**Underwater shaft excavation manipulator: product brief**

**Who needs it and why**
- Our crews sink shafts of precast rings, 8 m inside, through wet ground without lowering the groundwater.
- We need a remotely worked manipulator that stands at the bottom, cuts the floor and sends the spoil up.

**Targets**
- Four machines a year, at €450,000 each or less.
- Cutting force: 10 kN in any direction.
- Reach: the floor out to the wall's foot (radius 4.0 m), 300 mm below the edge ring, and the ground under the machine itself.
- Spoil: 100 m³/h of slurry at 1.2 t/m³, with stones up to 35 mm.
- Water 30 m deep, with silt and sand; IP68; controls on 24 V.
- Mass: 12.5 t at most. Whatever is raised for service: 9 t at most.
- No road load wider than 3.1 m.
- No divers. Greasing and repair only at the surface. Recovery must work without power.
- One stop button halts everything, and nothing restarts by itself.

**What it must fit**
- Edge ring: inner radius 4000 mm, with four pockets at 90 degrees. Each is 550 wide, 300 deep and 250 high, level with the ring's underside, with M24 anchors at radii 4070 and 4170, in pairs 240 apart.
- Surface oil pack: 90 kW, 250 bar.
- Umbilical: 60 m long, with 1.5 mm² power cores. It may pull 2 kN. The surface can supply 24 or 48 V.
- Slurry line: DN100 PN16 flange, eight 18 mm holes on 180 mm.

**Who makes it**
- Our own steel fabrication and machine shop. It has no foundry, and its press brake is 3 m long.

---

## What 10 kN at the cutter means

Fully stretched, the cutter's tip is 5.2 m from the shaft's axis and 4.95 m from the boom's pivot. The cutting force alone asks for 52 kNm of slewing and 50 kNm of luffing. The boom and tool add about 50 kNm of their own weight at the pivot (masses estimated).

Overturning on the slewing ring comes to about 90 kNm, after a counterweight of 1.6 t at 1.47 m takes off 23 kNm. On 24 M20 screws at 1020 mm that is 4 × 90 / (24 × 1.02) = 15 kN a screw.

## Five choices that set the layout

| Question | Taken | Why the other loses |
|---|---|---|
| One machine or two units? | A cross stays bolted in the shaft; the arm lands on it and locks | In one piece, about 11 t hangs on a 9 t hook |
| How to set radius, depth and cutter angle? | Luff, telescope and tilt | Luff and tilt alone give two motions for three quantities. An elbow gives the third, but puts one more cylinder and pivot out in the sand |
| Where is the spoil pump? | In the tool | From the surface, suction must overcome 6 m of extra slurry weight and 5.5 m of friction; the atmosphere gives 10 m |
| How do lines cross the slewing joint? | Hoses in loops, ±190° | A rotary union allows endless turning, which nobody needs, and adds seals |
| How to tilt through 135°? | Cylinder, rocker and link | A cylinder straight on the crank keeps only cos 67.5° = 38% of its lever at the ends |

## Standing in the shaft, and getting out

The cross has four trussed legs, 450 wide and 1100 high. They are spliced at radius 1755, because a whole cross would be over 6 m wide on the road. The soles reach radius 4240 in the ring's pockets.

The pedestal lands on four ground pads. Four 40 mm spigots at radius 460 take the slew torque. If only two bear at the drive's peak of 60 kNm, each gets 65 kN at 22 mm above the hub, which is 229 MPa; hence 42CrMo4.

Four hooks hold the pedestal down. Toe and catch meet on a wedge of atan(30/355) = 4.8°, so a load cannot open them while friction stays above 0.085. A hand pump at the surface can open all four through a line of its own.

## Force at each axis

Cylinders are sized at 200 bar, in their weaker direction and at their worst place. The remaining 50 bar is reserve.

| Axis | Needs | Gets |
|---|---|---|
| Slew | 52 kNm | 80 cm³ motor: 255 Nm × 40 × 90/14 × 0.8 = 52 kNm |
| Luff | 100 kNm | Two 125/80 cylinders pulling: 290 kN × 0.458 m = 133 kNm |
| Telescope | about 50 kN with pad friction | 100/70 cylinder pulling: 80 kN |
| Tilt | 18 kNm cutting + about 7 of weight | 140/70 cylinder pulling: 231 kN × 0.110 m = 25 kNm |
| Swing | 10 kN × 1.63 m = 16 kNm | Two 100/56 cylinders: 41 kNm at 40°, held to 25 rated and 31 peak |
| Cutter | 10 kN × 0.25 m = 2.5 kNm | 1000 cm³ motor: 3.18 × 0.88 = 2.8 kNm |

The luff cylinders stand behind the pivot. They pull to lift the boom, and push with their full bore when the cutter is pressed into the floor. Holding valves lock the cylinders, and a spring-set brake locks the slew drive.

## A boom that slides in sand

The outer boom is two bent channels, together 450 × 590 × 10; at 2185 mm long they fit the 3 m press brake. The inner boom is a welded box, 510 high. Between them is a gap of 30 mm: 26.5 of acetal pad, 3 of shims and 0.5 of play. Added shims take up wear.

Fully out, the pads are still 1230 mm apart. The mouth pad then carries about 81 kN on 140 × 370 mm, or 1.6 MPa.

The slurry line must lengthen by 750 mm too. A loop of 115 mm hose would hang where the tool folds, so a chromed stainless tube slides in a stuffing box. Jet water flushes the box. A runner in an adjustable cradle carries the moving pipe, so the packing carries no weight.

## Spoil path

Four 40 mm square mouths behind the cutter let in only what the ducts can pass; these are 42 mm at their narrowest. Two ducts lead past the cutter motor to a bought pump rated 120 m³/h at 25 m. The riser ends in a free DN100 flange on the mast.

## Oil, current and the stop

The valves and electronics draw 8 A at 24 V. Over 60 m of 1.5 mm² core (1.42 Ω there and back), 24 V would lose 11 V. We send 48 V instead: at about 5.2 A some 41 V arrives, and a converter in the valve box makes 24 V.

The stop button drops two relays in series. The valves centre, the slew brake sets, and a valve on the mast bypasses pump and cutter. After that a reset is needed, then a separate start for each.

Hoses run down the mast and loop to the boom's tail. Those for the pump go on through the boom.

## Making four a year

At this number a casting pattern never pays, and we have no foundry. The €450,000 therefore decides for plate weldments with bought cylinders, slewing ring, pump and motors.

| Pieces | Material | Process, and what it asks |
|---|---|---|
| Cross, pedestal, turret, booms, wrist | S355 | Cut and bent plate, sawn sections and rolled shells, welded; seats and bores are finished after welding |
| Counterweight slabs | S235 | Flame-cut |
| Main pins | Hardened shaft steel | Ground and hard-chromed, painted only on the ends; plain bars with a cross hole |
| Bushes | Phosphor bronze | Turned, with grooves for grease and wipers |
| Spigots, lock and swing pins | 42CrMo4 | Turned; not welded |
| Slide pads, hose guide, cradle | Acetal | Milled or laser-cut |
| Sliding tubes, stuffing boxes | Stainless 316 | Ground and chromed; turned |
| Barrel cones | S355 | Spun |
| Teeth, pilot bits | 450 HB wear steel | Cut, ground, preheated and welded |

## Building and servicing it

1. Weld the hub, bolt on the outer legs and press in the spigots.
2. Set the pedestal with its hooks, then the slewing ring.
3. Lower the turret with its luff cylinders; fit the slew drive and the valve box's lid, which carries the valves.
4. Build both booms on the bench, slide them together, shim the pads and pin the boom to the turret.
5. Add tail, slabs and mast, then wrist and tool; lay the hoses.

For service the arm comes up on four eyes with the telescope in. Nipples at the bushes are greased then. The slew gear is fed from the surface.

If power fails, the holding valves keep the arm as it stands, perhaps with the tool under a leg. Before release, the arm must get a hand-pumped line that brings it into its lifting pose; which axes this has to move is still to be worked out, and it adds hoses to the umbilical and the mast.

## Check against the brief

| Target | Verdict |
|---|---|
| €450,000 | Not costed; quotes for the bought units and shop hours for the weldments must be added up before release |
| 10 kN any way | To be tested: every axis gives it, slew and tilt without reserve at 200 bar; the welded frames are unproven until their strength and fatigue are worked out |
| Reach 4.0 m, 300 mm down | To be tested: between the legs the joints allow 4.37 m at 330 mm down; clearance to the wall, and the ground under legs and hub, are unproven and must be checked by moving the model through them |
| 100 m³/h | To be tested; the pump is rated 120 |
| Stones of 35 mm | Single stones pass the 40 mm mouths and 42 mm ducts; whether several bridge there, and the pump itself, to be tested |
| 30 m, IP68 | To be tested; the valve box's side sees 0.6 × 0.3 × 225²/20² = 23 MPa |
| 24 V controls | Met: about 41 V reaches the converter, which needs 36 |
| 12.5 t | To be tested; estimated at 11 t |
| 9 t raised | To be tested; estimated at 7.6 t |
| 3.1 m on the road | Met: hub with inner legs, 2.80 m |
| No divers, recovery without power | No divers: to be tested. Recovery: missed if power fails with the telescope out or the tool under a leg |
| Stop and restart | Missed so far: the jet water from the surface isn't in the stop circuit yet, and must be added. The rest is to be tested |
| Pockets and flange | Sizes met: soles 490 wide in 550 and 240 deep in 300, shoes 191 high in 250; outlet DN100 PN16, eight 18 mm holes on 180. Anchors: the 26 mm holes leave M24 only 1 mm all round, so they must be drilled to a template of the ring |
| 90 kW pack | To be tested: pump, cutter, slew and luff together take 61 kW, so 68% must arrive |
| Umbilical pull, 2 kN | Met for a steady pull: 2 kN × 2.88 m on the rear mast post alone gives 106 MPa, and S355 yields at 355. The jib's and riser's weight, and fatigue at the post's welds, are still to be added |

Three weak spots remain open. The inner boom must be drawn out to change the tilt cylinder; the buyer has yet to say whether that will do, or the outer boom needs access holes for the cylinder's pin. The hose loops and packings will wear; trials must set when to change them. The hooks rely on friction, of which greased steel may give only 0.1, and a tipping arm could crush someone during trials. Before any trial, and so before release, the check valves of the lock cylinders must be proven to hold the hooks without friction, even when the arm stalls; that load has to be worked out, and may ask for larger cylinders. The model doesn't have these changes yet: it still lacks the hand-pumped line that recovers the arm and the stop for the jet water, and its lock cylinders are still sized without that load.

design.py (build123d, millimetres) builds the pieces and their assembly, and ends with product, the parts list, where each made piece names the folder of its shop programs. Part 1 of 5:

FILE: design.py
"""Underwater shaft excavation robot: a slewing, luffing, telescopic boom with a cutter dredge pump, on a cross of four trusses."""
from collections import Counter, namedtuple
from functools import cache
from itertools import combinations
from math import acos, atan2, copysign, cos, degrees, dist, hypot, radians, sin, sqrt, tan

from build123d import *


Stock = namedtuple("Stock", "type w h wall r", defaults=(0, 0, 0))
Cut = namedtuple("Cut", "stock length mitres bevels", defaults=((0, 0), (0, 0)))
Ram = namedtuple("Ram", "bore rod tube start end shut stroke cap piston gland")
Spun = namedtuple("Spun", "hole foot mouth height rim")
Gland = namedtuple("Gland", "tube packing outside screws")
Pillow = namedtuple("Pillow", "trunnion bore foot tenon")
LOW = (Align.CENTER, Align.CENTER, Align.MIN)
HIGH = (Align.CENTER, Align.CENTER, Align.MAX)
CLEAR = {4: 4.5, 6: 6.6, 8: 9, 10: 11, 12: 13.5, 16: 17.5, 20: 22, 24: 26}  # ISO 273
WASHERS = {12: (13, 24, 2.5), 16: (17, 30, 3)}  # ISO 7089: bore, outside, thickness
WEDGE_WASHER = (21.4, 30.7, 3.4)  # for M20
SLIP = 0.4  # on the diameter of a cut hole round what is welded into it
PLATE, HEAVY = 20, 25
FACED, HOLDING_HOLE = 0.5, CLEAR[6]  # what grinding takes off a plate; for the screws that hold one on the mill


def polar(r, angle):
    return r * cos(radians(angle)), r * sin(radians(angle))


def ring_of(r, count, first=0):
    return [polar(r, first + 360 * k / count) for k in range(count)]


def grid(xs, ys):
    return [(x, y) for x in xs for y in ys]


def pm(value):
    return -value, value


# Cross: x runs out along a leg
LEG_HALF, LEG_TOP, SPLICE_AT, LEG_END = 225, 1100, 1755, 3150
CHORD, DIAGONAL = Stock("angle", 125, 125, 12), Stock("angle", 100, 100, 10)
CHORD_LOW, CHORD_HIGH = CHORD.h, LEG_TOP - CHORD.h
WEB_H = CHORD_HIGH - CHORD_LOW
HUB_R, HUB_BORE_R, HUB_FLAT, SPLICE_T = 545, 440, 400, 16  # four flats in the rings' bores take the braces and the spigots
ROOT_OUT, ROOT_IN = (sqrt(HUB_R ** 2 - y ** 2) for y in (LEG_HALF, LEG_HALF - CHORD.w))
ROOT_MITRE = degrees(atan2(ROOT_IN - ROOT_OUT, CHORD.w))
INNER_CHORD_RIGHT = Cut(CHORD, SPLICE_AT - SPLICE_T - ROOT_OUT, mitres=(ROOT_MITRE, 0))
INNER_CHORD_LEFT = Cut(CHORD, INNER_CHORD_RIGHT.length, bevels=(ROOT_MITRE, 0))
OUTER_CHORD = Cut(CHORD, LEG_END - SPLICE_AT - SPLICE_T)
SLOPE, DIAGONALS_AT = 40, (490, 1900)
DIAGONAL_RIGHT = Cut(DIAGONAL, WEB_H / sin(radians(SLOPE)), bevels=(90 - SLOPE,) * 2)
DIAGONAL_LEFT = Cut(DIAGONAL, DIAGONAL_RIGHT.length, mitres=(90 - SLOPE,) * 2)
WIND_BRACE, BRACE_SKEW, BRACES_AT = Cut(Stock("rect", 90, 10), 1150), 16, (1140, 2460)
SPLICE_POST, END_POST = Cut(Stock("rect", 75, 12), WEB_H), Cut(CHORD, WEB_H)
END_BEAM = Cut(Stock("box", 125, 125, 6, 12), 2 * LEG_HALF)
HUB_POST, HUB_POST_AT = Cut(Stock("box", 70, 70, 6, 12), WEB_H), (448, 175)
HUB_CORE, HUB_BRACE_H = Cut(Stock("rect", 60, 60), 220), 140  # between opposite legs an X of braces carries the overturning shear from ring to ring
LANDING_X, LANDING_W, LANDING_H = (505, 535), 160, 10 - FACED  # the pedestal lands on four ground pads, one at each hook, clear of the silt on the ring
SPLICE_BOLTS = grid((-130, 0, 130), (55, LEG_TOP - 55)) + grid(pm(165), (LEG_TOP / 2,))
SHOE_AT, SHOE_REACH, TOE_ROOT, TOE_TIP = LEG_END + END_BEAM.stock.w, 520, 300, 120
EDGE_RING_R, SOLE_LAP, SOLE_BOLTS_AT = 4000, 240, (70, 170)  # the toes stand in four pockets of the edge ring, and are bolted down there
SOLE_L = EDGE_RING_R + SOLE_LAP - SHOE_AT
SPIGOT_D, SPIGOT_H, SPIGOT_R, SPIGOT_SUNK = 40, 60, 460, 80  # take the slew torque from the pedestal; their sockets and the foot's holes are reamed through one jig after welding
SPIGOT_PRESS, SPIGOT_PLAY, SPIGOT_VENT, REAMED = 0.05, 0.5, 14, 0.3
SPIGOT = [(SPIGOT_D - 16, SPIGOT_H), (SPIGOT_D + SPIGOT_PRESS, SPIGOT_H - 25), (SPIGOT_D + SPIGOT_PRESS, 4 - SPIGOT_SUNK), (SPIGOT_D - 2, -SPIGOT_SUNK)]
PEG, PEG_Z = Cut(Stock("round", 50), 150), 1040  # two forks under the pedestal catch these within 10 degrees and turn it to within 0.5, before it meets the spigots
FORK_AT, FORK_HALF, FORK_SLOT, FORK_MOUTH, FORK_NECK, FORK_TIP = 335, 115, 56, 210, 985, 830

# Pedestal and locks: x runs out through a lock
FOOT_BORE_R, SHELL_R, SHELL_T = 365, 520, 15
FOOT_AT, FOOT_T = LEG_TOP + LANDING_H, HEAVY - FACED
SHELL_LOW, SHELL_HIGH, RING_AT = FOOT_AT + FOOT_T, 1450, 1510
SHELL_SEAM = 22
PIN_WINDOW = (135, 26, 36, 236)  # the luff cylinders' lower pin is drawn through it, with the turret slewed 21 degrees
SHELL_WINDOWS = [PIN_WINDOW] + [(middle, 26, 36, 136) for middle in (45, 225, 315)] + [(90 * k, 11, 26, 126) for k in range(4)]  # middle, sweep, sill, head
RING_R, SKIRT_T, SKIRT_LOW, SKIRT_H, TOP_BORE_R = 645, 6, 1430, 86, 405
BOX_HALF, BOX_END, BOX_TOP, ROOF_T = 125, 640, 1355, 25
GUIDE_T, HOOK_FRONT, HOOK_WAIST, HOOK_NECK, HOOK_THROAT, HOOK_TOE = 40, 678, 556, 568, 600, 495
HOOK_PIVOT, HOOK_EYE, LOCK_BASE = (560, 1305), (590, 1210), (394, 1210)
# Toe and catch meet on an arc about a point inside the pivot: a self-locking wedge of 4.8 degrees, which the cylinder draws to 30 kN.
# The hook clamps anywhere within 5.5 degrees of its drawn place, so the pedestal may stand 2.9 higher or lower
CATCH_X, CATCH_T, CATCH_R, WEDGE, TOE_LEAD = (490, 565), 50, 355, 30, (30, 15)
CATCH_CENTRE = (HOOK_PIVOT[0] - WEDGE, HOOK_PIVOT[1])
HOOK_PIN_D, HOOK_HEAD = 40, 38
LOCK_PIN_D, LOCK_LUG_T, LOCK_GAP = 25, 15, 27
LOCK_STACK = LOCK_GAP + 2 * LOCK_LUG_T
WING_T, WING_SWEEP, WING_ROOT = 15, 35, 660
LOCK_RAM, LOCK_VALVE_H = Ram(50, 30, 60, 30, 135, 185, 40, 15, 20, 25), 45

# Slewing ring and drive
MODULE, RING_TEETH, PINION_TEETH, TOOTH_SHIFT, BACKLASH = 10, 90, 14, 0.5, 1.0
RACE_R, RING_H, RING_STEP, REDUCTION = 560, 80, 10, 40
RACE_GAP, PILOT_H, PILOT_PLAY = 3, 5, 0.2
SEGMENTS, RACE_SEAT_BORE_R, RACE_SEAT_R, DECK_SEAT_R, DECK_SEAT_T = 8, 470, 575, 548, 10  # each race sits on a ring of segments, whose face and pilot are milled after welding
INNER_BOLTS, DECK_BOLTS = ring_of(510, 24, 7.5), ring_of(610, 48, 3.75)
DECK_R, DECK_T = 650, 30
DECK = RING_AT + RING_STEP + RING_H + DECK_SEAT_T + DECK_T
DRIVE_X = MODULE * (RING_TEETH - PINION_TEETH) / 2
SEAT_R, SEAT_BORE, SEAT_RING_H, SEAT_FLANGE_T = 208, 300, 95, HEAVY - FACED
SEAT_H = SEAT_RING_H + SEAT_FLANGE_T
DRIVE_BOLTS, BRAKE_BOLTS, MOTOR_BOLTS, ENCODER_BOLTS = ring_of(190, 24, 7.5), ring_of(142, 8, 22.5), ring_of(102, 4, 45), ring_of(38, 3)
REDUCER_H, BRAKE_H, MOTOR_H = 190, 70, 240
BRAKE_PORT_R, SHUTTLE_AT = 138, (90, 195)
# The teeth run in a closed room full of grease: a shroud hangs from the deck, goes round the pinion in a hood, and seals on the pedestal.
# Grease comes from the surface, and leaves under the seal's lip, which keeps the sand out
SHROUD_R, HOOD_R, SHROUD_T, HOOD_SWEEP, SHROUD_GAP, GREASE_INLET = 430, 118, 6, 216, 14, (-455, 0)
SHROUD_LOW = SHELL_HIGH + 2 * PLATE + SHROUD_GAP
SHROUD_H = DECK - DECK_T - SHROUD_LOW
SHROUD_FROM = degrees(acos(((SHROUD_R - SHROUD_T) ** 2 + DRIVE_X ** 2 - (HOOD_R + SLIP / 2) ** 2) / (2 * (SHROUD_R - SHROUD_T) * DRIVE_X)))
ACCESS_D, ACCESS_AT = 36, INNER_BOLTS[6]  # slewing brings each of the inner race's screws under this plugged hole, which also vents the room as it is filled

# Pins: hardened bars in welded bosses, each locked by a cross screw on the far side
PIN_D, PIVOT_D, PIN_PLAY, PIN_LEAD = 70, 80, 0.1, 3
BOSS_D, BOSS_L, CROSS_AT, LOBE = 120, 55, 16, 76
BUSH_WALL, BUSH_LIP, BUSH_PRESS = 5, 3, 0.09  # the bore is turned larger by the press, which closes it again
BUSH_BOSS_L, PIVOT_BOSS_L, GREASE_AT, GREASE_HOLE = 60, 100, 44, 5  # the grease way lies this far from the flanged end
WIPER_W, WIPER_H, WIPER_LAND, LIP = 4, 2.5, 4, 0.4  # a wiper at each end of a bush keeps the sand out; its lip is drawn into the pin
TENON_H, RECESS, RECESS_PLAY, BEARING_PRESS = 12, 10, 0.2, 0.04  # a trunnion block's foot sits in a recess that takes its thrust
PIN_CAP_D, PIN_CAP_T, CAP_STUB_D, CAP_STUB_L, CAP_PRESS, CAP_HOLE, CAP_LEAD = 100, 4, 20, 18, 0.04, 25, 0.8  # a cap is pressed into the near end of the pivot, knee and crank pins

# Turret
PIVOT = (290, 2475)
CHEEK_IN, CHEEK_OUT, WRAP_T = 250, 415, 12
WRAP_W = CHEEK_OUT - CHEEK_IN - 2 * PLATE
CHEEK = [(385, -100, 40), (385, 380, 40), (PIVOT[0], PIVOT[1] - DECK, 90), (-320, 415, 40), (-320, -100, 40)]  # heights from the deck
LIFTING_EYES_AT, EYE_FOOT, EYE_AT, EYE_R, SHACKLE_HOLE = (170, 540), 170, (44, 55), 45, 35  # down the cheeks' backs, for 6.5 t shackles and a spreader; hoist with the telescope in
PATCH_AT, PATCH_L, PATCH_W, PATCH_T = 225, 195, 115, 6  # up the cheeks' fronts
LUFF_BASE, LUFF_LUG, LUFF_Y, LUFF_EYE_W = (-210, 1320), (-720, -30), 126, 194
HANGER_Y, WELL = 225, (-360, -100)
LUFF_RAM = Ram(125, 80, 145, 58, 945, 1015, 720, 30, 60, 70)
VALVE_BOX_X, VALVE_BOX_L, VALVE_BOX_W, VALVE_BOX_H, RIM_W, RIM_T, LID_T = 35, 260, 440, 250, 32, HEAVY - FACED, 30 - 2 * FACED
LID_CORD, LID_GROOVE_AT, LID_GROOVE_R, LID_GROOVE_W, LID_GROOVE_DEPTH = 4, 23, 25, 5, 3.1  # the O-ring lies inside the screws, and the lid goes down metal to metal
LID = DECK + VALVE_BOX_H
LID_SCREWS = grid(pm((VALVE_BOX_L - PLATE) / 2), (-200, -100, 0, 100, 200)) + grid((0,), pm((VALVE_BOX_W - PLATE) / 2))
PORTS = [(x, y) for y in range(-150, 151, 50) for x in (-60, 0, 60)][:-1]  # fifteen for oil, three sockets, the depth gauge and a relief valve
OIL_PORTS, PORT_DEPTH, PASSAGE, LID_EYES = 15, 22, 13, ((-60, -190), (60, 190))
BANK_SCREWS, BANK_TAP = grid(pm(76), (-125, -75, -25, 25)), 22  # they go up into blind holes, so that none passes through the lid
BANK_H, BANK_BASE, SOLENOID_X, SOLENOID_Z, SECTIONS = 160, 65, 64, 100, range(-150, 51, 40)
RELEASE_PORT, RELEASE_Y, RELEASE_H = 1, -34, 65  # a shuttle valve in this port lets the release line into the locks
CARRIER_T, CARRIER_SCREWS = 6, grid(pm(18), (SECTIONS[0], SECTIONS[-1] - 40))  # all the electrics hang under the bank, are wired on the bench, and lift out with the lid
BOARD_L, BOARD_W, BOARD_T, BOARD_SCREWS, STANDOFF_H = 130, 200, 1.6, grid(pm(59), (-94, 0, 94)), 10
BOARD_Y, CONVERTER_AT, TILT_SENSOR_AT, LEAK_PROBE_AT = -70, (0, 80), (-25, 145), (45, 145)
CONVERTER_SCREWS, SENSOR_SCREWS, CONVERTER_H, PROBE_L = grid(pm(55), pm(24)), grid(pm(28), (0,)), 26, 80
PLUG_X, VALVE_PLUGS, STOP_VALVE_PLUG = 54, (-72, -50, -28, 28, 50, 72), (20, 88)  # on the board, as seen from its parts' side, y downward
PLUGS = {"supply": -77, "stop loop": -57, "bus": -38, "probes": -22, "encoder": 20, "tilt sensor": 40, "depth gauge": 60, "leak probe": 78}

# Tail
TAIL_END, TAIL_SEAM, TAIL_LOW, TAIL_HIGH, TAIL_Y = -1790, -748, 1715, 2055, CHEEK_OUT + PLATE
SIDE_PLATE = [(TAIL_SEAM, TAIL_LOW), (-345, TAIL_LOW), (-345, 1665), (395, 1665), (395, 2020), (346, 2378), (110, 2378), (-240, TAIL_HIGH), (TAIL_SEAM, TAIL_HIGH)]
TAIL_SCREWS = grid((-295, -80, 140, 355), (1725,)) + grid((-295, -65, 170, 362), (1990,)) + [(150, 2240)]  # flush under the paint
SUNK_HEAD = 33.6
FISH_W, FISH_H, FISH_BOLTS = 240, 290, grid(pm(65), (-95, 0, 95))
TAIL_MID = (TAIL_LOW + TAIL_HIGH) / 2
SHELF, SHELF_L = 2020, 710
TAIL_STRIP, STRIPS_AT, STRIP_CAP_T = Cut(Stock("box", 40, 50, 4, 8), 1437), (1795, 1950), 4
SLAB_L, SLAB_W, SLAB_T, SLAB_EDGE, SLABS, SLAB_X = 615, 824, 80, 6, 5, -1465
SLAB_TIES, TIE_L, TIE_GRIP, LUG_T, LUG_W, LUG_H, LUG_LAP = grid((0,), pm(250)), 410, 40, 8, 75, 62, 12

# Mast
TUBE = Stock("box", 100, 100, 5, 10)
MAST_Y, POSTS_AT, FRONT_POST_AT = -TAIL_Y - TUBE.w / 2, (-190, 60), 280
FOOT_LOW, FOOT_HIGH, KNEE_Z, JIB_LOW = 1795, 2710, 2240, 4880
FOOT_RUNGS, MAST_RUNGS = (1845, 2140, 2425), (3490, 4210)
MAST_LOW, MAST_X = FOOT_HIGH + 2 * HEAVY, sum(POSTS_AT) / 2
FOOT_POST, MAST_POST = Cut(TUBE, FOOT_HIGH - FOOT_LOW), Cut(TUBE, JIB_LOW - MAST_LOW)
RUNG, SHORT_RUNG = Cut(TUBE, POSTS_AT[1] - POSTS_AT[0] - TUBE.w), Cut(TUBE, FRONT_POST_AT - POSTS_AT[1] - TUBE.w)
FRONT_POST = Cut(TUBE, KNEE_Z - FOOT_LOW, bevels=(0, -22.5))
FOOT_STRUT = Cut(TUBE, (FRONT_POST_AT - POSTS_AT[1] - TUBE.w / 2) * sqrt(2), bevels=(22.5, -45))
BRACE_LOW, BRACE_ANGLE = 4240, 60
JIB_BRACE = Cut(TUBE, (JIB_LOW - BRACE_LOW) / sin(radians(BRACE_ANGLE)), bevels=(-BRACE_ANGLE, 90 - BRACE_ANGLE))
JIB, JIB_TOP = Cut(TUBE, 1230), JIB_LOW + TUBE.h
MAST_BOLTS, GUSSET_X, GUSSET_T = grid((-197, -40, 40, 197), pm(70)), 36, 8
UNIONS, FEED_THROUGHS = grid(range(-500, -259, 48), (-395,)), grid((-265, -217), (-320,))  # the lines from the surface are coupled on top of these and of the stop valve
SERVICE_UNIONS = grid((-548, -596), (UNIONS[0][1],))  # the locks' release line, and grease
STOP_VALVE_AT, STOP_PORTS, STOP_SCREWS, STOP_VALVE_H = (-428, -320), grid((-72, -24, 24, 72), (0,)), grid(pm(115), (0,)), 70
GRIP_HOLE, GRIP_AT, UNION_L = 22, (-208, -390), 65  # the umbilical's cable grip is shackled here
STRAPS_AT = (3405, 3560, 4115)
RISER_X, RISER_L, RISER_D, FERRULE_L, GASKET_T = -1250, 1540, 124, 150, 3
SQUEEZED = GASKET_T - 0.5
RISER_LOW = JIB_TOP - SQUEEZED - RISER_L
OUTLET = Cut(Stock("tube", 114.3, wall=6), 140)  # its flange is free for the line to the surface

# Slurry line; flanges to EN 1092-1, DN100 PN16
FLANGE_D, FLANGE_BOLTS, SLURRY_BORE = 220, ring_of(90, 8, 22.5), 96
SLURRY, WATER = (140, 915), (20, 1018)  # y and height on the boom
SLURRY_TUBE, SLURRY_TAIL = Cut(Stock("tube", 101.6, wall=4), 1095), Cut(Stock("tube", 101.6, wall=4), 700)
SLURRY_SLEEVE, SLURRY_PIPE = Cut(Stock("tube", 140, wall=12.5), 930), Cut(Stock("tube", 120.65, wall=11), 850)
PIPE_END_D, TAIL_END_D = 118, 100  # turned ends, which are welded into bored sockets
WATER_TUBE, WATER_SLEEVE = Cut(Stock("tube", 41, wall=4.5), 930), Cut(Stock("tube", 60, wall=9), 760)
SLURRY_TUBE_AT, WATER_TUBE_AT, GROUND_FROM = -1000, -930, -870
TUBE_LEAD, NOSE_L = 2, 20  # a cone leads each tube into its packing; the slurry tube has it on a welded nose
SLURRY_MOUNT, WATER_MOUNT = (80, ring_of(68, 6, 30)), (45, ring_of(35, 4, 45))  # radius, screws: each tube is lined up with its gland before these are tightened, and can be renewed
MOUNT_T, MOUNT_PLAY = 10, 3
SLEEVES_AT, PIPE_LAP = -50, 50
SLURRY_GLAND, WATER_GLAND = Gland(101, 121, 150, ring_of(68, 6, 30)), Gland(40, 52, 78, ring_of(32.5, 4, 45))  # stuffing boxes; only the packing's guide rings touch the tubes
GLAND_L, PACKING_L, FOLLOWER_T, FOLLOWER_NOSE, FLUSH_AT = 80, 48, 10, 6, 13
PIPE_AT = SLEEVES_AT + SLURRY_SLEEVE.length - PIPE_LAP
SLURRY_TAIL_AT = PIPE_AT + SLURRY_PIPE.length - PIPE_LAP
BALL_JOINT_AT, BALL_JOINT_L = SLURRY_TAIL_AT + SLURRY_TAIL.length - PIPE_LAP, 160
PIPE_STAND_AT, PIPE_TIES_AT, PIPE_TIE_W = 2245, (20, 660), 36
SLEEVE_PEG, SLEEVE_PEGS = Cut(Stock("round", 25), 25), ((600, 180), (860, 180), (860, 90))  # keep the slings in place as the line is fitted: x, and the angle round the sleeve
# A runner under the sleeve, flush with the gland, slides in a cradle on the outer boom, which is set by its slots until the packings carry no weight
RUNNER_R, RUNNER_SWEEP, CRADLE_AT, CRADLE_HALF, CRADLE_Z, CRADLE_SET = SLURRY_GLAND.outside / 2, 70, 150, 78, (806, 852), 4
CRADLE_SCREWS = [(SLURRY[0] + y, 825) for y in pm(58)]

# Boom: x runs along it from the pivot, z is the height over the pivot
LUFF = 29.5
BOOM_HALF, BOOM_LOW, BOOM_HIGH, BOOM_T, BOOM_BEND = 225, 60, 650, 10, 25
BOOM_TAIL, BOOM_MOUTH, BOOM_MID = -900, 1285, (BOOM_LOW + BOOM_HIGH) / 2
EAR = [(140, BOOM_LOW, 0), (140, 182, 0), (BOOM_TAIL, 182, 0), (-935, 35, 30), (*LUFF_LUG, 115), (0, 0, 85)]
BEAM_SPAN, BEAM_LOW = 220, -30  # two cross beams carry the centre lug to the ears
HOSE_WINDOW, GUIDE_FRAME_T = (0, BOOM_MID + 40, 300, 340, 50), 15  # middle, width, height, corner
GUIDE_BOLTS = grid(pm(170), (260, 530))
DOUBLER_L, DOUBLER_H, DOUBLER_T = 205, 259, 6
ROOT_DOUBLER = (-390, 160)
PAD_L, PAD_W, PAD_T, PAD_AT = 140, 370, 26.5, 1190
SHIM_T = 3  # under each pad, a pack of 0.5 mm leaves, made up at assembly to 0.5 of play and added to as the pad wears; drawn as one
SIDE_PAD_W, SIDE_PADS_AT, SEAM_RELIEF = 170, pm(100), (30, 4)  # the side pads lie above and below the boom's seam, and the tail pads are grooved over it
HALF_PAD_SCREWS, PAD_SCREWS = grid(pm(40), pm(50)), grid(pm(40), pm(110))
SIDE_PAD_SCREWS = [(x, y + middle) for middle in SIDE_PADS_AT for x, y in HALF_PAD_SCREWS]
PAD_SINK_D, PAD_SINK = 26, 19
TELE_Z, TRUNNION_AT, BLOCK_Y, BLOCK_T, BED_L = 760, 990, 70, 40, 250
BLOCK_BOLTS, BLOCK_FOOT, TELE_PILLOW = pm(80), 50, Pillow(50, 60, TELE_Z - BOOM_HIGH - HEAVY, 204)
TELE_VALVE_AT, TELE_PIPE_D, TELE_PIPES, PIPE_CLIPS_AT = 110, 15, grid((-212,), (664, 688)), (-300, 25, 713, 852, 1120)  # two steel pipes feed the cylinder at its head
TELE_RAM = Ram(100, 70, 115, -1290, 230, 795, 760, 30, 70, 80)
OIL_Y, OIL_Z, OIL_SLEEVE_D, OIL_TUBE_D = 155, (720, 776), 48, 25
OIL_SLEEVE_AT, OIL_TUBE_AT, HOSE_END_L, HOSE_END_LAP = (-385, 1135), (700, 2530), 62, 16
ANCHOR_AT, ANCHOR_W, ANCHOR_TOP, COLLAR_W, STUB_D, STUB_L, ANCHOR_GUSSET = 2440, 90, 805, 40, 28, 40, 110  # welded anchors take the oil's 12 kN of thrust
FAR_SHIFT = PIPE_STAND_AT - ANCHOR_AT  # the far pair ends in the pipe stand, clear of the cylinder's pin
BOOM_CLAMPS, NOSE_CLAMPS = [(-170, -OIL_Y), (300, OIL_Y), *grid((835,), pm(OIL_Y))], [(2490, -OIL_Y)]
JAW_BACK, JAW_FRONT, JAW_GAP, JAW_LAND = 35, 30, 1, 12  # two screws draw each sleeve clamp against its stand, across the gap
JAW_SCREWS = OIL_Z[0] - OIL_SLEEVE_D / 2 - JAW_LAND, OIL_Z[1] + OIL_SLEEVE_D / 2 + JAW_LAND
CLAMP_BAR, CLAMP_BODY, CLAMP_PLATE, CLAMP_SCREWS = Stock("rect", 70, 30), 48, 8, pm(22.5)  # DIN 3015-2, for 25 mm tube
CLAMP_LOW, CLAMP_H = OIL_Z[0] - CLAMP_BODY / 2, 2 * (CLAMP_BODY + CLAMP_PLATE)

# Inner boom and wrist, in the boom's frame
STICK_TAIL, NOSE_AT, STICK_LOW, STICK_HIGH = -180, 2220, 100, 610
STICK_HALF, WEB_Y, FLANGE_T, WEB_T = 200, 185, 15, 12
TAIL_PAD_AT = STICK_TAIL + 90
NOSE_TOP_END, NOSE_FLOOR_END = 2705, 2512
TONGUE_END, TONGUE_TOE = NOSE_TOP_END, 15  # the floor runs on between the cheeks as a forked tongue
TILT_PIN, ROCKER_PIN, TILT_BASE, TELE_EYE = (3085, -5), (2815, 66), (1150, 400), (2490, TELE_Z)
NOSE_CHEEK = [(NOSE_AT, STICK_LOW + FLANGE_T, 0), (NOSE_FLOOR_END, STICK_LOW + FLANGE_T, 0), (NOSE_FLOOR_END + 8, 20, 0), (*TILT_PIN, 78), (2940, 250, 0), (2720, 505, 0), (NOSE_TOP_END, STICK_HIGH - FLANGE_T, 0), (NOSE_AT, STICK_HIGH - FLANGE_T, 0)]
EYE_W, LUG_Y, LINK_Y, BRACKET_Y, NOSE_Y = 76, 39, 99, 158, WEB_Y - PLATE
TELE_LUG_L = 260
NOSE_BAR = Cut(Stock("rect", 25, 70), 2 * NOSE_Y)  # one under each end of the telescope lugs takes their moment to the cheeks
HOSE_REST, HOSE_REST_AT = Cut(Stock("box", 40, 80, 4, 8), 60), 2565
ROCKER_L, LINK_L, ROCKER_TIE_AT = 380, 380, 150
TILT_RAM = Ram(140, 70, 160, 95, 1330, 1440, 570, 30, 70, 80)
NOSE_CLAMP_STAND = Cut(CLAMP_BAR, CLAMP_LOW - STICK_HIGH)
ROCKER_TIE, LINK_TIE = Cut(Stock("rect", 70, 20), 2 * (BRACKET_Y - HEAVY)), Cut(Stock("rect", 180, 20), 2 * (LINK_Y - HEAVY))

# Bracket and yoke: from the tilt pin, x runs back along the tool
DIP, TOOL_Z, CRANK, BRACKET_BACK = 9, -440, (200, -165), 292
KING_X, YOKE_FACE, YOKE_FLANGE_T, YOKE_GAP, DECK_GAP, DECK_HALF, DECK_WEB_Y = -130, -225, 35, 45, 74, 160, 75
SWING_EYE, SWING_AT, SWING_PIN_D = (-180, 200), (125, 235), 40
SWING_RAM = Ram(100, 56, 120, -265, 110, 168, 273, 20, 35, 45)
SEAT_BAR, SWING_BLOCK_L, SWING_BLOCK_TOP, CAP_SCREWS = Cut(Stock("rect", BLOCK_T, BLOCK_T), 210), 190, 40, pm(65)
SWING_PILLOW = Pillow(40, 48, SWING_AT[1] - DECK_HALF - BLOCK_T + RECESS, 170)
BLOCK_COVER, BLOCK_COVER_T, BLOCK_COVER_SCREWS = (100, 56), 3, grid(pm(38), (0,))
BRACKET_FLOOR = TOOL_Z + DECK_GAP + HEAVY

# Tool: z runs from the tilt pin toward the cutter, x is up, y the far side
WALL, TOOL_FLANGE_R, NECK_R, DRUM_R = 6, 260, 190, 250
TOOL_BOLTS = [p for k, p in enumerate(ring_of(222, 12)) if k % 6 != 3]  # none behind the rod eyes
TAPER, NOSE_CONE = Spun(160, 187, DRUM_R, 160, 15), Spun(162, 168, DRUM_R - WALL - 0.5, 360, 60)
BARREL_AT = -YOKE_FACE + YOKE_FLANGE_T
NECK_AT, NECK_L, DRUM_L = BARREL_AT + HEAVY + TAPER.height, 195, 330
DRUM_AT = NECK_AT + NECK_L + TAPER.height
NECK_MID = NECK_AT + NECK_L / 2
CONE_END = DRUM_AT + DRUM_L - NOSE_CONE.rim + NOSE_CONE.height
NECK_WINDOW, DRUM_WINDOW, CONE_WINDOW, VOLUTE_AT, CONE_WINDOW_AT = 120, 180, 160, 920, 155
CONE_SCREWS_AT, CONE_SCREWS = 1085, [22.5 + 45 * k for k in range(8)]
BAND_T, BAND_W = 12, 50  # inside the cone's rim, for the bolts' threads
SUCTION, SUCTION_R, SUCTION_HOLE, SUCTION_GAP, INLET_END = Stock("box", 100, 50, 4, 8), 127, 80, 0.5, 1030  # two legs lead the spoil past the cutter motor at 4.3 m/s
SUCTION_AT = INLET_END + PLATE + SUCTION.h / 2
SUCTION_CROSS, SUCTION_LEG = Cut(SUCTION, 2 * SUCTION_R, bevels=(45, -45)), Cut(SUCTION, CONE_END - SUCTION_GAP - SUCTION_AT, bevels=(45, 0))
SUCTION_BOLTS, MOUTH, MOUTHS = [p for p in FLANGE_BOLTS if abs(p[1]) > SUCTION.w / 2], 40, grid(pm(SUCTION_R), pm(26))  # what passes a mouth passes the pump
# The cutter motor's ports face back. Its hoses run inside the barrel, past the pump and through the bulkhead, and leave by a window of the neck
MOTOR_PORT_AT, MOTOR_PORTS, HOSE_WAY, HOSE_WAY_AT = 1205, grid((45, 0, -45), (112,)), (76, 120, 30), (190, 60)  # the way's size; its radius and angle
PUMP_PORT_X, PUMP_PORTS, LONG_COUPLING_L = 105, [(y, NECK_MID + z) for z, y in ring_of(28, 3)], 115  # their couplings reach out through a window of the neck
COVER_T, COVER_W, COVER_SWEEP, COVER_SCREWS = 3, 156, 70, grid(pm(26), pm(60))  # degrees round, mm along
PUMP_AT, PUMP_BOLTS, CUTTER_MOTOR_BOLTS = DRUM_AT + 2 + PLATE, ring_of(208, 6, 30), ring_of(80, 10)
JET_R, JET_AT, JET_D, JET_WALL = 270, 1110, 20, 2
JET_SEAM, JET_SWEEP = 150, 359.9  # the hoop's ends are butt-welded shut; the seam is drawn as a gap
JETS, RING_SADDLES, FEED_SADDLE_AT = ring_of(JET_R, 6), (90, 210, 330), 810
SADDLE_HALF, SADDLE_CAP, SADDLE_BOLTS, SADDLE_PLAY = 24, 15, pm(17), 0.15
JET_FEED, JET_NOZZLE = Cut(Stock("tube", 15, wall=1.5), 630), Cut(Stock("tube", 12, wall=4), 70)  # six jets of 4 mm: 20 m/s at 10 bar
JET_HOLES = FEED_HOLE, NOZZLE_HOLE = 15.2, 12.2
JET_STUB, UNION_STOP, TUBE_SOCKET, FEED_COUPLING_D, FEED_COUPLING_L = Cut(JET_FEED.stock, 60), 10, 15, 22, 45
STUB_AT, NOZZLES_AT = JET_AT - 5 - JET_STUB.length, JET_AT + 7  # they stand in their holes
FEED_AT = STUB_AT - UNION_STOP - JET_FEED.length
OUTLET_R, ELBOW_R, ELBOW_BEND = 215, 335, 80
CUTTER_AT, CUTTER_R, BLADES, BLADE_LEAN = CONE_END + 10 + HEAVY, 210, 6, 30
HUB_AT, HUB_L, HUB_FLATS, SHAFT_D, BLADES_AT = 135, 90, 120, 80, 195
CAP_AT, CAP_D, CAP_H, CAP_WELL, CAP_FLOOR = HUB_AT + HUB_L, 110, 40, 36, 15  # the cutter's screw lies sunk in a cap on the hub
HUB_RELIEF_D, HUB_RELIEF_L = SHAFT_D + 1, 30  # the cap is welded on after the hub is bored and broached; the bore is eased where that seam draws it in
PILOTS, PILOT_EDGE = (35, 155, 275), [(118, CAP_H + 6), (20, CAP_H + 32)]  # three bits on the cap cut the core inside the teeth, and lead them by 30
KEY_W, KEY_H, KEY_L, KEY_DEPTH = 22, 14, 80, 9  # two keys to DIN 6885
BLADE_FOOT = -(BLADES_AT - PLATE / 2 * sin(radians(BLADE_LEAN))) / cos(radians(BLADE_LEAN))
BLADE_CENTRE, BLADE_R, TEETH_AT = (0, -128), 192, (-16, 2, 20, 38, 56)
TOOTH_L, TOOTH_W, TOOTH_T, TOOTH_LAP, TOOTH_LAND, TOOTH_BEVEL = 70, 36, 12, 32, 4.5, 45


# Sketches and features that many pieces share
def tangents(corners):
    """The straight runs of a belt laid anticlockwise round circles (x, y, r)."""
    runs = []
    for (x0, y0, r0), (x1, y1, r1) in zip(corners, corners[1:] + corners[:1]):
        out = atan2(y1 - y0, x1 - x0) - acos((r0 - r1) / hypot(x1 - x0, y1 - y0))
        normal = Vector(cos(out), sin(out))
        runs.append((Vector(x0, y0) + normal * r0, Vector(x1, y1) + normal * r1))
    return runs


def belt(corners):
    """The face inside that belt; a radius of 0 gives a sharp corner."""
    runs = tangents(corners)
    with BuildSketch() as face:
        with BuildLine():
            for (x, y, r), (a, b), (c, d) in zip(corners, runs[-1:] + runs, runs):
                Line(c, d)
                if r:
                    ThreePointArc(b, Vector(x, y) + ((b - a).normalized() - (d - c).normalized()).normalized() * r, c)
        make_face()
    return face.sketch


def shape(*points):
    Polygon(*points, align=None)


def pierce(d, *places):
    with Locations(*places):
        Circle(d / 2, mode=Mode.SUBTRACT)


def window(x, y, w, h, r):
    with Locations((x, y)):
        RectangleRounded(w, h, r, mode=Mode.SUBTRACT)


def pointing(origin, z, x=None):
    return Plane(origin, x_dir=x, z_dir=z).location


def sink(d, depth, *places):
    """Holes that go down from these places, against their z."""
    with Locations(*places):
        Cylinder(d / 2, depth, align=HIGH, mode=Mode.SUBTRACT)


def at(z, points):
    return [(x, y, z) for x, y in points]


def radial(r, angle, z):
    return pointing((*polar(r, angle), z), (*polar(1, angle), 0), (0, 0, 1))


def rounds(*rows, mode=Mode.ADD):
    """Cylinders on the z axis: (diameter, from, to)."""
    for d, z0, z1 in rows:
        with Locations((0, 0, z0)):
            Cylinder(d / 2, z1 - z0, align=LOW, mode=mode)


def rods(*rows, mode=Mode.ADD):
    """Cylinders on the x axis: (diameter, from, to)."""
    for d, x0, x1 in rows:
        with Locations(pointing((x0, 0, 0), (1, 0, 0))):
            Cylinder(d / 2, x1 - x0, align=LOW, mode=mode)


def cross_rod(d, length, mode=Mode.ADD):
    Cylinder(d / 2, length, rotation=(90, 0, 0), mode=mode)


def block(x, y, z, mode=Mode.ADD):
    with Locations((x[0], y[0], z[0])):
        Box(x[1] - x[0], y[1] - y[0], z[1] - z[0], align=Align.MIN, mode=mode)


def half_section(outer, inner=()):
    """The section of a round piece, from its outer and inner rows of (diameter, z)."""
    with BuildSketch(Plane.XZ) as half:
        shape(*[(d / 2, z) for d, z in [*outer[::-1], *(inner or [(0, outer[0][1]), (0, outer[-1][1])])]])
    return half.sketch


def eased(d, low, high, lead):
    """Rows of a cylinder with a chamfer at both ends; a negative lead opens a bore."""
    return [(d - 2 * lead, high), (d, high - abs(lead)), (d, low + abs(lead)), (d - 2 * lead, low)]


def sawn(cut):
    """A length of stock along x, with its two cuts."""
    s, spare = cut.stock, 200
    with BuildPart() as bar:
        with BuildSketch(Plane.YZ.offset(-spare)):
            if s.type == "angle":
                shape((0, 0), (s.w, 0), (s.w, s.wall), (s.wall, s.wall), (s.wall, s.h), (0, s.h))
            elif s.type == "box":
                RectangleRounded(s.w, s.h, s.r)
                RectangleRounded(s.w - 2 * s.wall, s.h - 2 * s.wall, s.r - s.wall, mode=Mode.SUBTRACT)
            elif s.type == "round":
                Circle(s.w / 2)
            elif s.type == "tube":
                Circle(s.w / 2)
                Circle(s.w / 2 - s.wall, mode=Mode.SUBTRACT)
            else:
                Rectangle(s.w, s.h)
        extrude(amount=cut.length + 2 * spare)
        for x, mitre, bevel, keep in zip((0, cut.length), cut.mitres, cut.bevels, (Keep.TOP, Keep.BOTTOM)):
            split(bisect_by=Plane((x, 0, 0), z_dir=(1, -tan(radians(mitre)), -tan(radians(bevel)))), keep=keep)
    return bar.part


def annulus(outer, inner, t, *patterns):
    """A flat ring by its radii, with patterns of holes: (diameter, places)."""
    with BuildPart() as ring:
        with BuildSketch():
            Circle(outer)
            Circle(inner, mode=Mode.SUBTRACT)
            for d, places in patterns:
                pierce(d, *places)
        extrude(amount=t)
    return ring.part


def lug(corners, t, *holes):
    """A plate inside a belt, with holes (diameter, place)."""
    with BuildPart() as plate:
        with BuildSketch():
            add(belt(corners))
            for d, place in holes:
                pierce(d, place)
        extrude(amount=t)
    return plate.part


def oblong(x, y, t, *patterns):
    """A plate from x[0] to x[1] and y[0] to y[1], with patterns of holes: (diameter, places)."""
    with BuildPart() as plate:
        with BuildSketch():
            shape((x[0], y[0]), (x[1], y[0]), (x[1], y[1]), (x[0], y[1]))
            for d, places in patterns:
                pierce(d, *places)
        extrude(amount=t)
    return plate.part


def sector(inner, outer, low, high, middle, sweep):
    """The section and the sweep of a piece of shell about z, to be revolved."""
    with BuildSketch(Plane.XZ.rotated((0, 0, middle - sweep / 2))) as strip:
        shape((inner, low), (outer, low), (outer, high), (inner, high))
    return strip.sketch, Axis.Z, sweep


def hexagon(flats, low, high):
    with BuildSketch(Plane.XY.offset(low)) as face:
        RegularPolygon(flats / 2, 6, major_radius=False)
    return face.sketch, high - low


def rolled_hole(d, r, angle, z):
    """Two sections of a hole that was cut round in the flat, in a shell rolled to the mean radius r."""
    sections = []
    for x in (0.7 * r, 1.1 * r):
        with BuildSketch(Plane(radial(x, angle, z))) as outline:
            with BuildLine():
                add(Edge.make_spline([Vector(v, x * tan(u / r)) for v, u in ring_of(d / 2, 24)], periodic=True, parameters=list(range(25))))
            make_face()
        sections.append(outline.sketch)
    return sections


def moved(points, dx, dy):
    return [(x + dx, y + dy) for x, y in points]


# The cross
def make_base_ring():
    with BuildPart() as ring:
        with BuildSketch() as bore:
            Circle(HUB_BORE_R)
            Rectangle(2 * HUB_FLAT, 2 * HUB_FLAT, mode=Mode.INTERSECT)
        with BuildSketch() as face:
            Circle(HUB_R)
            add(bore.sketch, mode=Mode.SUBTRACT)
            for side in pm(1):  # a flat for each chord
                with PolarLocations(0, 4):
                    corners = [(ROOT_OUT, side * LEG_HALF), (ROOT_IN, side * (LEG_HALF - CHORD.w)), (HUB_R, side * LEG_HALF)]
                    Polygon(*corners[::-side], align=None, mode=Mode.SUBTRACT)
        extrude(face.sketch, CHORD.h)
    return ring.part


def make_hub_ring():
    drill = (SPIGOT_D - REAMED) / 2
    with BuildPart() as ring:
        add(make_base_ring())
        sink(SPIGOT_D, SPIGOT_SUNK, *at(CHORD.h, ring_of(SPIGOT_R, 4)))
        with Locations(*at(CHORD.h - SPIGOT_SUNK, ring_of(SPIGOT_R, 4))):  # the drill's point, on which the spigot stops
            Cone(0, drill, drill / tan(radians(59)), align=HIGH, mode=Mode.SUBTRACT)
    return ring.part


def make_hub_brace():
    """Half an X, about the middle of the hub; each arm is notched round its ring."""
    core, half, flat = HUB_CORE.stock.w / 2, HUB_BRACE_H / 2, HUB_FLAT - SLIP / 2
    arm = [(WEB_H / 2 + half, WEB_H / 2), (flat, WEB_H / 2), (flat, flat + half), (core, core + half)]
    with BuildPart() as brace:
        with BuildSketch() as face:
            shape((half, 0), *arm, *[(x, -z) for x, z in arm[::-1]])
            fillet(face.vertices().sort_by_distance((half, 0, 0))[0], 30)
        extrude(amount=HEAVY)
    return brace.part


def make_hub_core():
    return sawn(HUB_CORE)


def make_landing_pad():
    return oblong(LANDING_X, pm(LANDING_W / 2), LANDING_H)


def make_hub_post():
    return sawn(HUB_POST)


def make_hub_spigot():
    with BuildPart() as spigot:
        revolve(half_section(SPIGOT))
        rounds((SPIGOT_VENT, -SPIGOT_SUNK, SPIGOT_H), mode=Mode.SUBTRACT)
    return spigot.part


def make_hub_peg():
    return sawn(PEG)


def make_hook_catch():
    """Reaches under the hub ring, and is welded to it with its hook shut on it."""
    (back, front), low = CATCH_X, CATCH_CENTRE[1] - CATCH_R - 5
    with BuildPart() as catch:
        with BuildSketch():
            shape((back, low), (front, low), (front, LEG_TOP - 50), (HUB_R + 5, LEG_TOP - 10), (HUB_R, LEG_TOP - 10), (HUB_R, CHORD_HIGH), (back, CHORD_HIGH))
            with Locations(CATCH_CENTRE):
                Circle(CATCH_R, mode=Mode.INTERSECT)
        extrude(amount=CATCH_T)
    return catch.part


def make_inner_chord_right():
    return sawn(INNER_CHORD_RIGHT)


def make_inner_chord_left():
    return sawn(INNER_CHORD_LEFT)


def make_outer_chord():
    return sawn(OUTER_CHORD)


def make_diagonal_right():
    return sawn(DIAGONAL_RIGHT)


def make_diagonal_left():
    return sawn(DIAGONAL_LEFT)


def make_wind_brace():
    return sawn(WIND_BRACE)


def make_splice_post():
    return sawn(SPLICE_POST)


def make_splice_plate():
    with BuildPart() as plate:
        with BuildSketch():
            Rectangle(2 * LEG_HALF, LEG_TOP, align=(Align.CENTER, Align.MIN))
            window(0, LEG_TOP / 2, 2 * (LEG_HALF - CHORD.w), WEB_H - 30, 20)
            pierce(CLEAR[24], *SPLICE_BOLTS)
        extrude(amount=SPLICE_T)
    return plate.part


def make_end_beam():
    return sawn(END_BEAM)


def make_end_post():
    return sawn(END_POST)


def make_shoe():
    top, end = LEG_TOP - CHORD.wall, SOLE_L - PLATE
    instep = SHOE_REACH - (SHOE_REACH - 15) * (TOE_ROOT - PLATE) / (top - PLATE)
    with BuildPart() as shoe:
        with BuildSketch():
            shape((0, PLATE), (end, PLATE), (end, TOE_TIP), (instep, TOE_ROOT), (15, top), (0, top))
        extrude(amount=PLATE)
    return shoe.part


def make_sole():
    return oblong((0, SOLE_L), pm(LEG_HALF + PLATE), PLATE, (CLEAR[24], grid([EDGE_RING_R + x - SHOE_AT for x in SOLE_BOLTS_AT], pm(120))))


# The pedestal and its locks
def make_pedestal_foot():
    """Its underside is ground. Two flats in its bore carry the forks, which are welded on last."""
    with BuildPart() as foot:
        with BuildSketch():
            Circle(HUB_R)
            Circle(FOOT_BORE_R, mode=Mode.SUBTRACT)
            with PolarLocations(FORK_AT, 2):
                Rectangle(2 * PLATE, FOOT_BORE_R, align=(Align.MIN, Align.CENTER))
            pierce(SPIGOT_D + SPIGOT_PLAY, *ring_of(SPIGOT_R, 4, 45))
        extrude(amount=FOOT_T)
    return foot.part


def make_docking_fork():
    prong = [(FORK_SLOT / 2, PEG_Z + FORK_SLOT / 2), (FORK_SLOT / 2, FORK_NECK), (FORK_MOUTH / 2, FORK_TIP), (FORK_HALF, FORK_TIP), (FORK_HALF, FOOT_AT)]
    with BuildPart() as fork:
        with BuildSketch():
            shape(*prong, *[(-x, y) for x, y in prong[::-1]])
        extrude(amount=PLATE)
    return fork.part


def make_pedestal_shell():
    with BuildPart() as shell:
        rounds((2 * SHELL_R, 0, SHELL_HIGH - SHELL_LOW))
        rounds((2 * (SHELL_R - SHELL_T), 0, SHELL_HIGH - SHELL_LOW), mode=Mode.SUBTRACT)
        for middle, sweep, sill, head in SHELL_WINDOWS:
            revolve(*sector(SHELL_R - 2 * SHELL_T, SHELL_R + SHELL_T, sill, head, middle, sweep), mode=Mode.SUBTRACT)
    return shell.part


INNER_PILOT_R, OUTER_PILOT_R = RACE_R - RACE_GAP + PILOT_PLAY / 2, RACE_R + RACE_GAP - PILOT_PLAY / 2
RACE_SEAT_T, SEGMENT = RING_AT - SHELL_HIGH - PLATE, 360 / SEGMENTS


def segment(inner, outer, t, pilot, d, depth, bolts):
    """One segment of a race's seat, about +y, with its share of the bolt circle; pilot: the radii between which it stands higher."""
    with BuildPart() as seat:
        with BuildSketch(Plane.XZ.rotated((0, 0, 90 - SEGMENT / 2))):
            shape((inner, 0), (outer, 0), (outer, t), (inner, t))
            shape((pilot[0], t), (pilot[1], t), (pilot[1], t + PILOT_H), (pilot[0], t + PILOT_H))
        revolve(axis=Axis.Z, revolution_arc=SEGMENT)
        with Locations(Rot(0, 0, 90 - SEGMENT / 2)):
            sink(d, depth, *at(t, bolts[:len(bolts) // SEGMENTS]))
    return seat.part


def make_race_seat():
    return segment(RACE_SEAT_BORE_R, RACE_SEAT_R, RACE_SEAT_T, (INNER_PILOT_R, RACE_SEAT_R), 20, 34, INNER_BOLTS)


def make_deck_seat():
    return segment(DECK_SEAT_R, RING_R - 2, DECK_SEAT_T, (DECK_SEAT_R, OUTER_PILOT_R), CLEAR[20], DECK_SEAT_T, DECK_BOLTS)


def make_pedestal_top():
    return annulus(RING_R - SKIRT_T - SLIP / 2, TOP_BORE_R, PLATE)


def make_ring_skirt():
    return annulus(RING_R, RING_R - SKIRT_T, SKIRT_H)


def on_shell(y):
    return sqrt(SHELL_R ** 2 - y ** 2)


def make_lock_side():
    return oblong((on_shell(BOX_HALF - PLATE), BOX_END), (SHELL_LOW, BOX_TOP), PLATE, (HOOK_PIN_D + 16, [HOOK_PIVOT]))


def make_lock_roof():
    with BuildPart() as roof:
        with BuildSketch():
            Rectangle(BOX_END, 2 * BOX_HALF, align=(Align.MIN, Align.CENTER))
            Circle(SHELL_R + 0.1, mode=Mode.SUBTRACT)
        extrude(amount=ROOF_T)
    return roof.part


def make_lock_guide():
    """Centres the pedestal on the hub ring as it is lowered."""
    root, face, low = on_shell(BOX_HALF) + 1, sqrt(HUB_R ** 2 - BOX_HALF ** 2) + 2, CHORD_HIGH + 5
    with BuildPart() as guide:
        with BuildSketch():
            shape((root, SHELL_LOW + 1), (face, SHELL_LOW + 1), (face, low + 70), (face + 45, low), (BOX_END, low), (BOX_END, SHELL_LOW + 55), (root, SHELL_LOW + 55))
        extrude(amount=GUIDE_T)
    return guide.part


def make_hook_lug():
    """Welded to the shell and under the roof."""
    (x, z), back = HOOK_PIVOT, on_shell(LOCK_GAP / 2)
    return lug([(back, z - HOOK_HEAD, 0), (x, z, HOOK_HEAD), (x + 60, BOX_TOP, 0), (back, BOX_TOP, 0)], LOCK_LUG_T, (HOOK_PIN_D, HOOK_PIVOT))


def make_lock_lug():
    x, z = LOCK_BASE
    return lug([(x - 28, SHELL_LOW, 0), (x + 28, SHELL_LOW, 0), (x, z, 28)], LOCK_LUG_T, (LOCK_PIN_D, LOCK_BASE))


TOE_TOP = CATCH_CENTRE[1] - CATCH_R + 10

HOOK_JAW = [(HOOK_NECK, 1120, 0), (HOOK_THROAT, 1075, 0), (HOOK_THROAT, TOE_TOP, 0), (HOOK_TOE + TOE_LEAD[0], TOE_TOP, 0), (HOOK_TOE, TOE_TOP - TOE_LEAD[1], 0),
            (HOOK_TOE, 900, 0), (570, 825, 0), (HOOK_FRONT - 25, 850, 25), (HOOK_FRONT, 1250, 0)]


def hook_plate(head, *holes):
    with BuildSketch() as seat:
        with Locations(CATCH_CENTRE):
            Circle(CATCH_R)
        Rectangle(HOOK_THROAT, CHORD_HIGH + 10, align=Align.MIN, mode=Mode.INTERSECT)
    with BuildPart() as plate:
        add(lug(HOOK_JAW + head, HEAVY, *holes))
        extrude(seat.sketch, HEAVY, mode=Mode.SUBTRACT)
    return plate.part


def make_hook_web():
    return hook_plate([(*HOOK_PIVOT, HOOK_HEAD), (HOOK_WAIST, HOOK_EYE[1] + 35, 0), (HOOK_WAIST, HOOK_EYE[1] - 30, 0)], (HOOK_PIN_D, HOOK_PIVOT), (LOCK_PIN_D, HOOK_EYE))


def make_hook_cheek():
    return hook_plate([(645, 1250, 0), (625, 1150, 0)])


def make_hook_wing():
    return lug([(0, 830, 0), (80, 895, 0), (80, SHELL_LOW - 7, 0), (0, SHELL_LOW - 7, 0)], WING_T)


def clevis_rows(d, stack):
    """A headed pin, its head under z = 0: the rows of its outline, of its bore (none), and its circlip groove: diameter, start, width."""
    return [(d - 2, stack + 7), (d - PIN_PLAY, stack + 6), (d - PIN_PLAY, 0), (d + 12, 0), (d + 12, -4), (d + 10, -5)], (), (CIRCLIPS[d][0], stack + 0.5, CIRCLIPS[d][1])


CIRCLIPS = {25: (23.9, 1.3, 1.2, 3), 40: (37.5, 1.85, 1.75, 4.4)}  # DIN 471: groove, its width, ring's thickness and width


def clevis_pin(d, stack):
    rows, _, (groove, z, width) = clevis_rows(d, stack)
    with BuildPart() as pin:
        revolve(half_section(rows))
        revolve(half_section([(d + 2, z + width), (d + 2, z)], [(groove, z + width), (groove, z)]), mode=Mode.SUBTRACT)
    return pin.part


def circlip(d):
    groove, _, t, width = CIRCLIPS[d]
    with BuildPart() as clip:
        add(annulus(groove / 2 + width, groove / 2, t))
        block(pm(2), (-d, 0), (0, t), Mode.SUBTRACT)
    return clip.part


def make_lock_pin():
    return clevis_pin(LOCK_PIN_D, LOCK_STACK)


def make_hook_pin():
    return clevis_pin(HOOK_PIN_D, LOCK_STACK)


def make_small_circlip():
    return circlip(LOCK_PIN_D)


# Hydraulic cylinders, bought. A barrel's origin is its pin or trunnion, a rod's its eye; x is the way out.
def barrel_body(c):
    """Tube, cap, gland and stroke probe."""
    with BuildPart() as barrel:
        rods((c.tube, c.start, c.end), (c.tube + 14, c.end - c.gland, c.end), (c.tube + 6, c.start, c.start + c.cap))
        rods((c.bore, c.start + c.cap, c.end - c.gland), (c.rod + 0.1, c.start + c.cap, c.end), mode=Mode.SUBTRACT)
        rods((10, c.start, c.start + c.cap + c.piston + c.stroke))
    return barrel.part


def port_block(c, x, length=110, height=45):
    block((x - length / 2, x + length / 2), pm(32), (c.bore / 2 + 1, c.tube / 2 + height))


def rod_body(c, neck):
    """Rod and piston, with the grooves of seal and guide bands, bored for the probe."""
    back = c.start + c.cap - c.shut
    with BuildPart() as rod:
        rods((c.bore - 3, back, back + c.piston), (c.rod, back, -neck))
        rods(*[(c.bore - 0.1, back + c.piston * k / 7, back + c.piston * (k + 1) / 7) for k in (1, 3, 5)])
        rods((13, back, back + c.piston + c.stroke + 10), mode=Mode.SUBTRACT)
    return rod.part


def eyed(body, pin, outside, width, neck=None):
    with BuildPart() as piece:
        add(body)
        cross_rod(outside, width)
        if neck:
            block(neck, pm(min(width, 80) / 2 - 2), pm(outside * 0.35))
        cross_rod(pin, width, Mode.SUBTRACT)
    return piece.part


def with_valve(c, x):
    with BuildPart() as barrel:
        add(barrel_body(c))
        port_block(c, x)
    return barrel.part


def trunnioned(c, d, shoulder, reach, valve_at, valve_h=22):
    with BuildPart() as barrel:
        block(pm(45), pm(shoulder), pm(c.tube / 2 + 8))
        cross_rod(d - PIN_PLAY, 2 * reach)
        rods((c.tube - 1, -46, 46), mode=Mode.SUBTRACT)
        add(barrel_body(c))
        port_block(c, valve_at, 70, valve_h)
    return barrel.part


def make_lock_barrel():
    with BuildPart() as barrel:
        add(barrel_body(LOCK_RAM))
        block((40, 95), pm(18), (LOCK_RAM.bore / 2 + 1, LOCK_VALVE_H))  # check valves, with both ports and the probe's socket
    return eyed(barrel.part, LOCK_PIN_D, 48, LOCK_GAP - 1, (0, LOCK_RAM.start + 1))


def make_lock_rod():
    with BuildPart() as rod:
        add(eyed(rod_body(LOCK_RAM, 45), LOCK_PIN_D, 48, LOCK_STACK, (-49, 0)))
        block((-40, 30), pm(LOCK_GAP / 2), pm(30), Mode.SUBTRACT)
    return rod.part


def make_luff_barrel():
    return eyed(with_valve(LUFF_RAM, 800), PIN_D, 112, LUFF_EYE_W, (0, LUFF_RAM.start + 5))


def make_luff_rod():
    return eyed(rod_body(LUFF_RAM, 38), PIN_D, 112, LUFF_EYE_W)


def make_telescope_barrel():
    with BuildPart() as barrel:
        add(trunnioned(TELE_RAM, TELE_PILLOW.trunnion, BLOCK_Y - 1, BLOCK_Y + BLOCK_T, TELE_VALVE_AT, 32))
        port_block(TELE_RAM, TELE_RAM.start + 80, 70, 32)  # the cap's port, and the probe's socket
    return barrel.part


def make_telescope_rod():
    return eyed(rod_body(TELE_RAM, 38), PIN_D, 112, EYE_W)


def make_tilt_barrel():
    return eyed(with_valve(TILT_RAM, 250), PIN_D, 112, EYE_W, (0, TILT_RAM.start + 5))


def make_tilt_rod():
    return eyed(rod_body(TILT_RAM, 38), PIN_D, 130, EYE_W)


def make_swing_barrel():
    return trunnioned(SWING_RAM, SWING_PILLOW.trunnion, DECK_GAP - 1, DECK_GAP + BLOCK_T - 2, SWING_RAM.start + 60)


def make_swing_rod():
    return eyed(rod_body(SWING_RAM, 24), SWING_PIN_D, 76, 2 * YOKE_GAP - 2)


# Slewing ring and drive, bought
def teeth(count, low, high, thicker, steps):
    """The outline of involute teeth between two radii; of the gaps, for an internal gear. A tooth lies on +x."""
    pitch, pressure = MODULE * count / 2, radians(20)
    base = pitch * cos(pressure)
    involute = lambda r: tan(a := acos(min(1, base / r))) - a
    middle = (radians(90) + 2 * TOOTH_SHIFT * tan(pressure) + thicker / MODULE) / count + involute(pitch)
    flank = [(r := low + (high - low) * k / steps, degrees(middle - involute(r))) for k in range(steps + 1)]
    return [polar(r, 360 * k / count + side * half) for k in range(count) for side in (-1, 1) for r, half in flank[::-side]]


def raceway(r):
    with BuildSketch(Plane.XZ) as way:
        with Locations((RACE_R, (RING_H + RING_STEP) / 2)):
            RegularPolygon(r, 4)
    return way.sketch


def make_inner_race():
    pitch = MODULE * RING_TEETH / 2
    with BuildPart() as race:
        with BuildSketch():
            Circle(RACE_R - RACE_GAP)
            Polygon(*teeth(RING_TEETH, pitch - MODULE * (0.85 - TOOTH_SHIFT), pitch + MODULE * (1.25 + TOOTH_SHIFT), BACKLASH / 2, 1), align=None, mode=Mode.SUBTRACT)
        extrude(amount=RING_H)
        revolve(raceway(15))  # the row of balls
        with Locations(*at(RING_H, INNER_BOLTS)):
            CounterBoreHole(CLEAR[20] / 2, 16.5, 21, RING_H)
    return race.part


def make_outer_race():
    with BuildPart() as race:
        rounds((2 * RING_R - 4, RING_STEP, RING_STEP + RING_H))
        rounds((2 * (RACE_R + RACE_GAP), 0, RING_STEP + RING_H), mode=Mode.SUBTRACT)
        revolve(raceway(15.15), mode=Mode.SUBTRACT)
        revolve(half_section([(2 * RACE_R + 16, RING_STEP), (2 * RACE_R + 16, PILOT_H + 1)], [(2 * RACE_R + 6, RING_STEP), (2 * RACE_R - 4, PILOT_H + 1)]))  # lip seal
        sink(20, 50, *at(RING_STEP + RING_H, DECK_BOLTS))
        with BuildSketch(Plane(radial(RING_R, -36, 50))):  # seat of the filling plug
            SlotOverall(110, 36, rotation=90)
        extrude(amount=-8, mode=Mode.SUBTRACT)
    return race.part


PINION_TOP = RING_AT + RING_H - DECK - SEAT_H  # the drive's pieces stand on its seat


def make_slew_reducer():
    with BuildPart() as case:
        rounds((200, PINION_TOP + 6, -SEAT_H + 20), (SEAT_BORE - 0.1, -SEAT_H + 20, 0), (2 * SEAT_R, 0, 30), (320, 30, REDUCER_H), (352, 120, 145))
        with Locations(*at(145, ring_of(168, 24))):
            Cylinder(6.5, 9, align=LOW)  # the heads of the ring gear's screws
        rounds((90.1, PINION_TOP, -10), (150, PINION_TOP + 25, PINION_TOP + 55), (150, -45, -15), (260, 10, REDUCER_H - 20), (40.1, -10, REDUCER_H), (110, -15, 10), mode=Mode.SUBTRACT)
        for low, big, small in ((PINION_TOP + 25, 110, 135), (-45, 135, 110)):  # two taper roller bearings
            revolve(half_section([(150, low + 26), (150, low + 4)], [(small, low + 26), (big, low + 4)]))
        sink(CLEAR[16], 30, *at(30, DRIVE_BOLTS))
        sink(12, 28, *at(REDUCER_H, BRAKE_BOLTS))
    return case.part


def make_slew_pinion():
    """Pinion, shaft, and the carrier of the second stage with its planets."""
    pitch = MODULE * PINION_TEETH / 2
    with BuildPart() as pinion:
        with BuildSketch(Plane.XY.offset(PINION_TOP)):
            shape(*teeth(PINION_TEETH, pitch - MODULE * (1.25 - TOOTH_SHIFT), pitch + MODULE * (0.9 + TOOTH_SHIFT), -BACKLASH / 2, 6))
        extrude(amount=-(RING_H - 4))
        rounds((90, PINION_TOP, 15), (230, 15, 40))
        for low, big, small in ((PINION_TOP + 25, 109.8, 134.8), (-45, 134.8, 109.8)):
            revolve(half_section([(small, low + 26), (big, low + 4)]))
        with Locations(*at(40, ring_of(78, 3))):
            Cylinder(51, 55, align=LOW)  # planets' teeth
    return pinion.part


def make_slew_sun_shaft():
    """Input shaft with the first stage and the second sun."""
    with BuildPart() as sun:
        rounds((52, 41, 105), (230, 105, 120), (40, 120, REDUCER_H + BRAKE_H - 2))
        with Locations(*at(120, ring_of(75, 3, 60))):
            Cylinder(54, 40, align=LOW)
        sink(30, 40, (0, 0, REDUCER_H + BRAKE_H - 2))
    return sun.part


def make_slew_brake():
    with BuildPart() as brake:
        rounds((320, 0, BRAKE_H))
        with Locations((BRAKE_PORT_R, 0, BRAKE_H)):
            Cylinder(9, 20, align=LOW)  # release port
        rounds((40.4, 0, BRAKE_H), (170, 12, BRAKE_H - 12), mode=Mode.SUBTRACT)
        for z in range(16, 50, 9):  # the discs and the spring-loaded piston
            revolve(half_section([(170, z + 5), (170, z)], [(41, z + 5), (41, z)]))
        sink(CLEAR[12], BRAKE_H, *at(BRAKE_H, BRAKE_BOLTS))
        sink(12, 28, *at(BRAKE_H, MOTOR_BOLTS))
    return brake.part
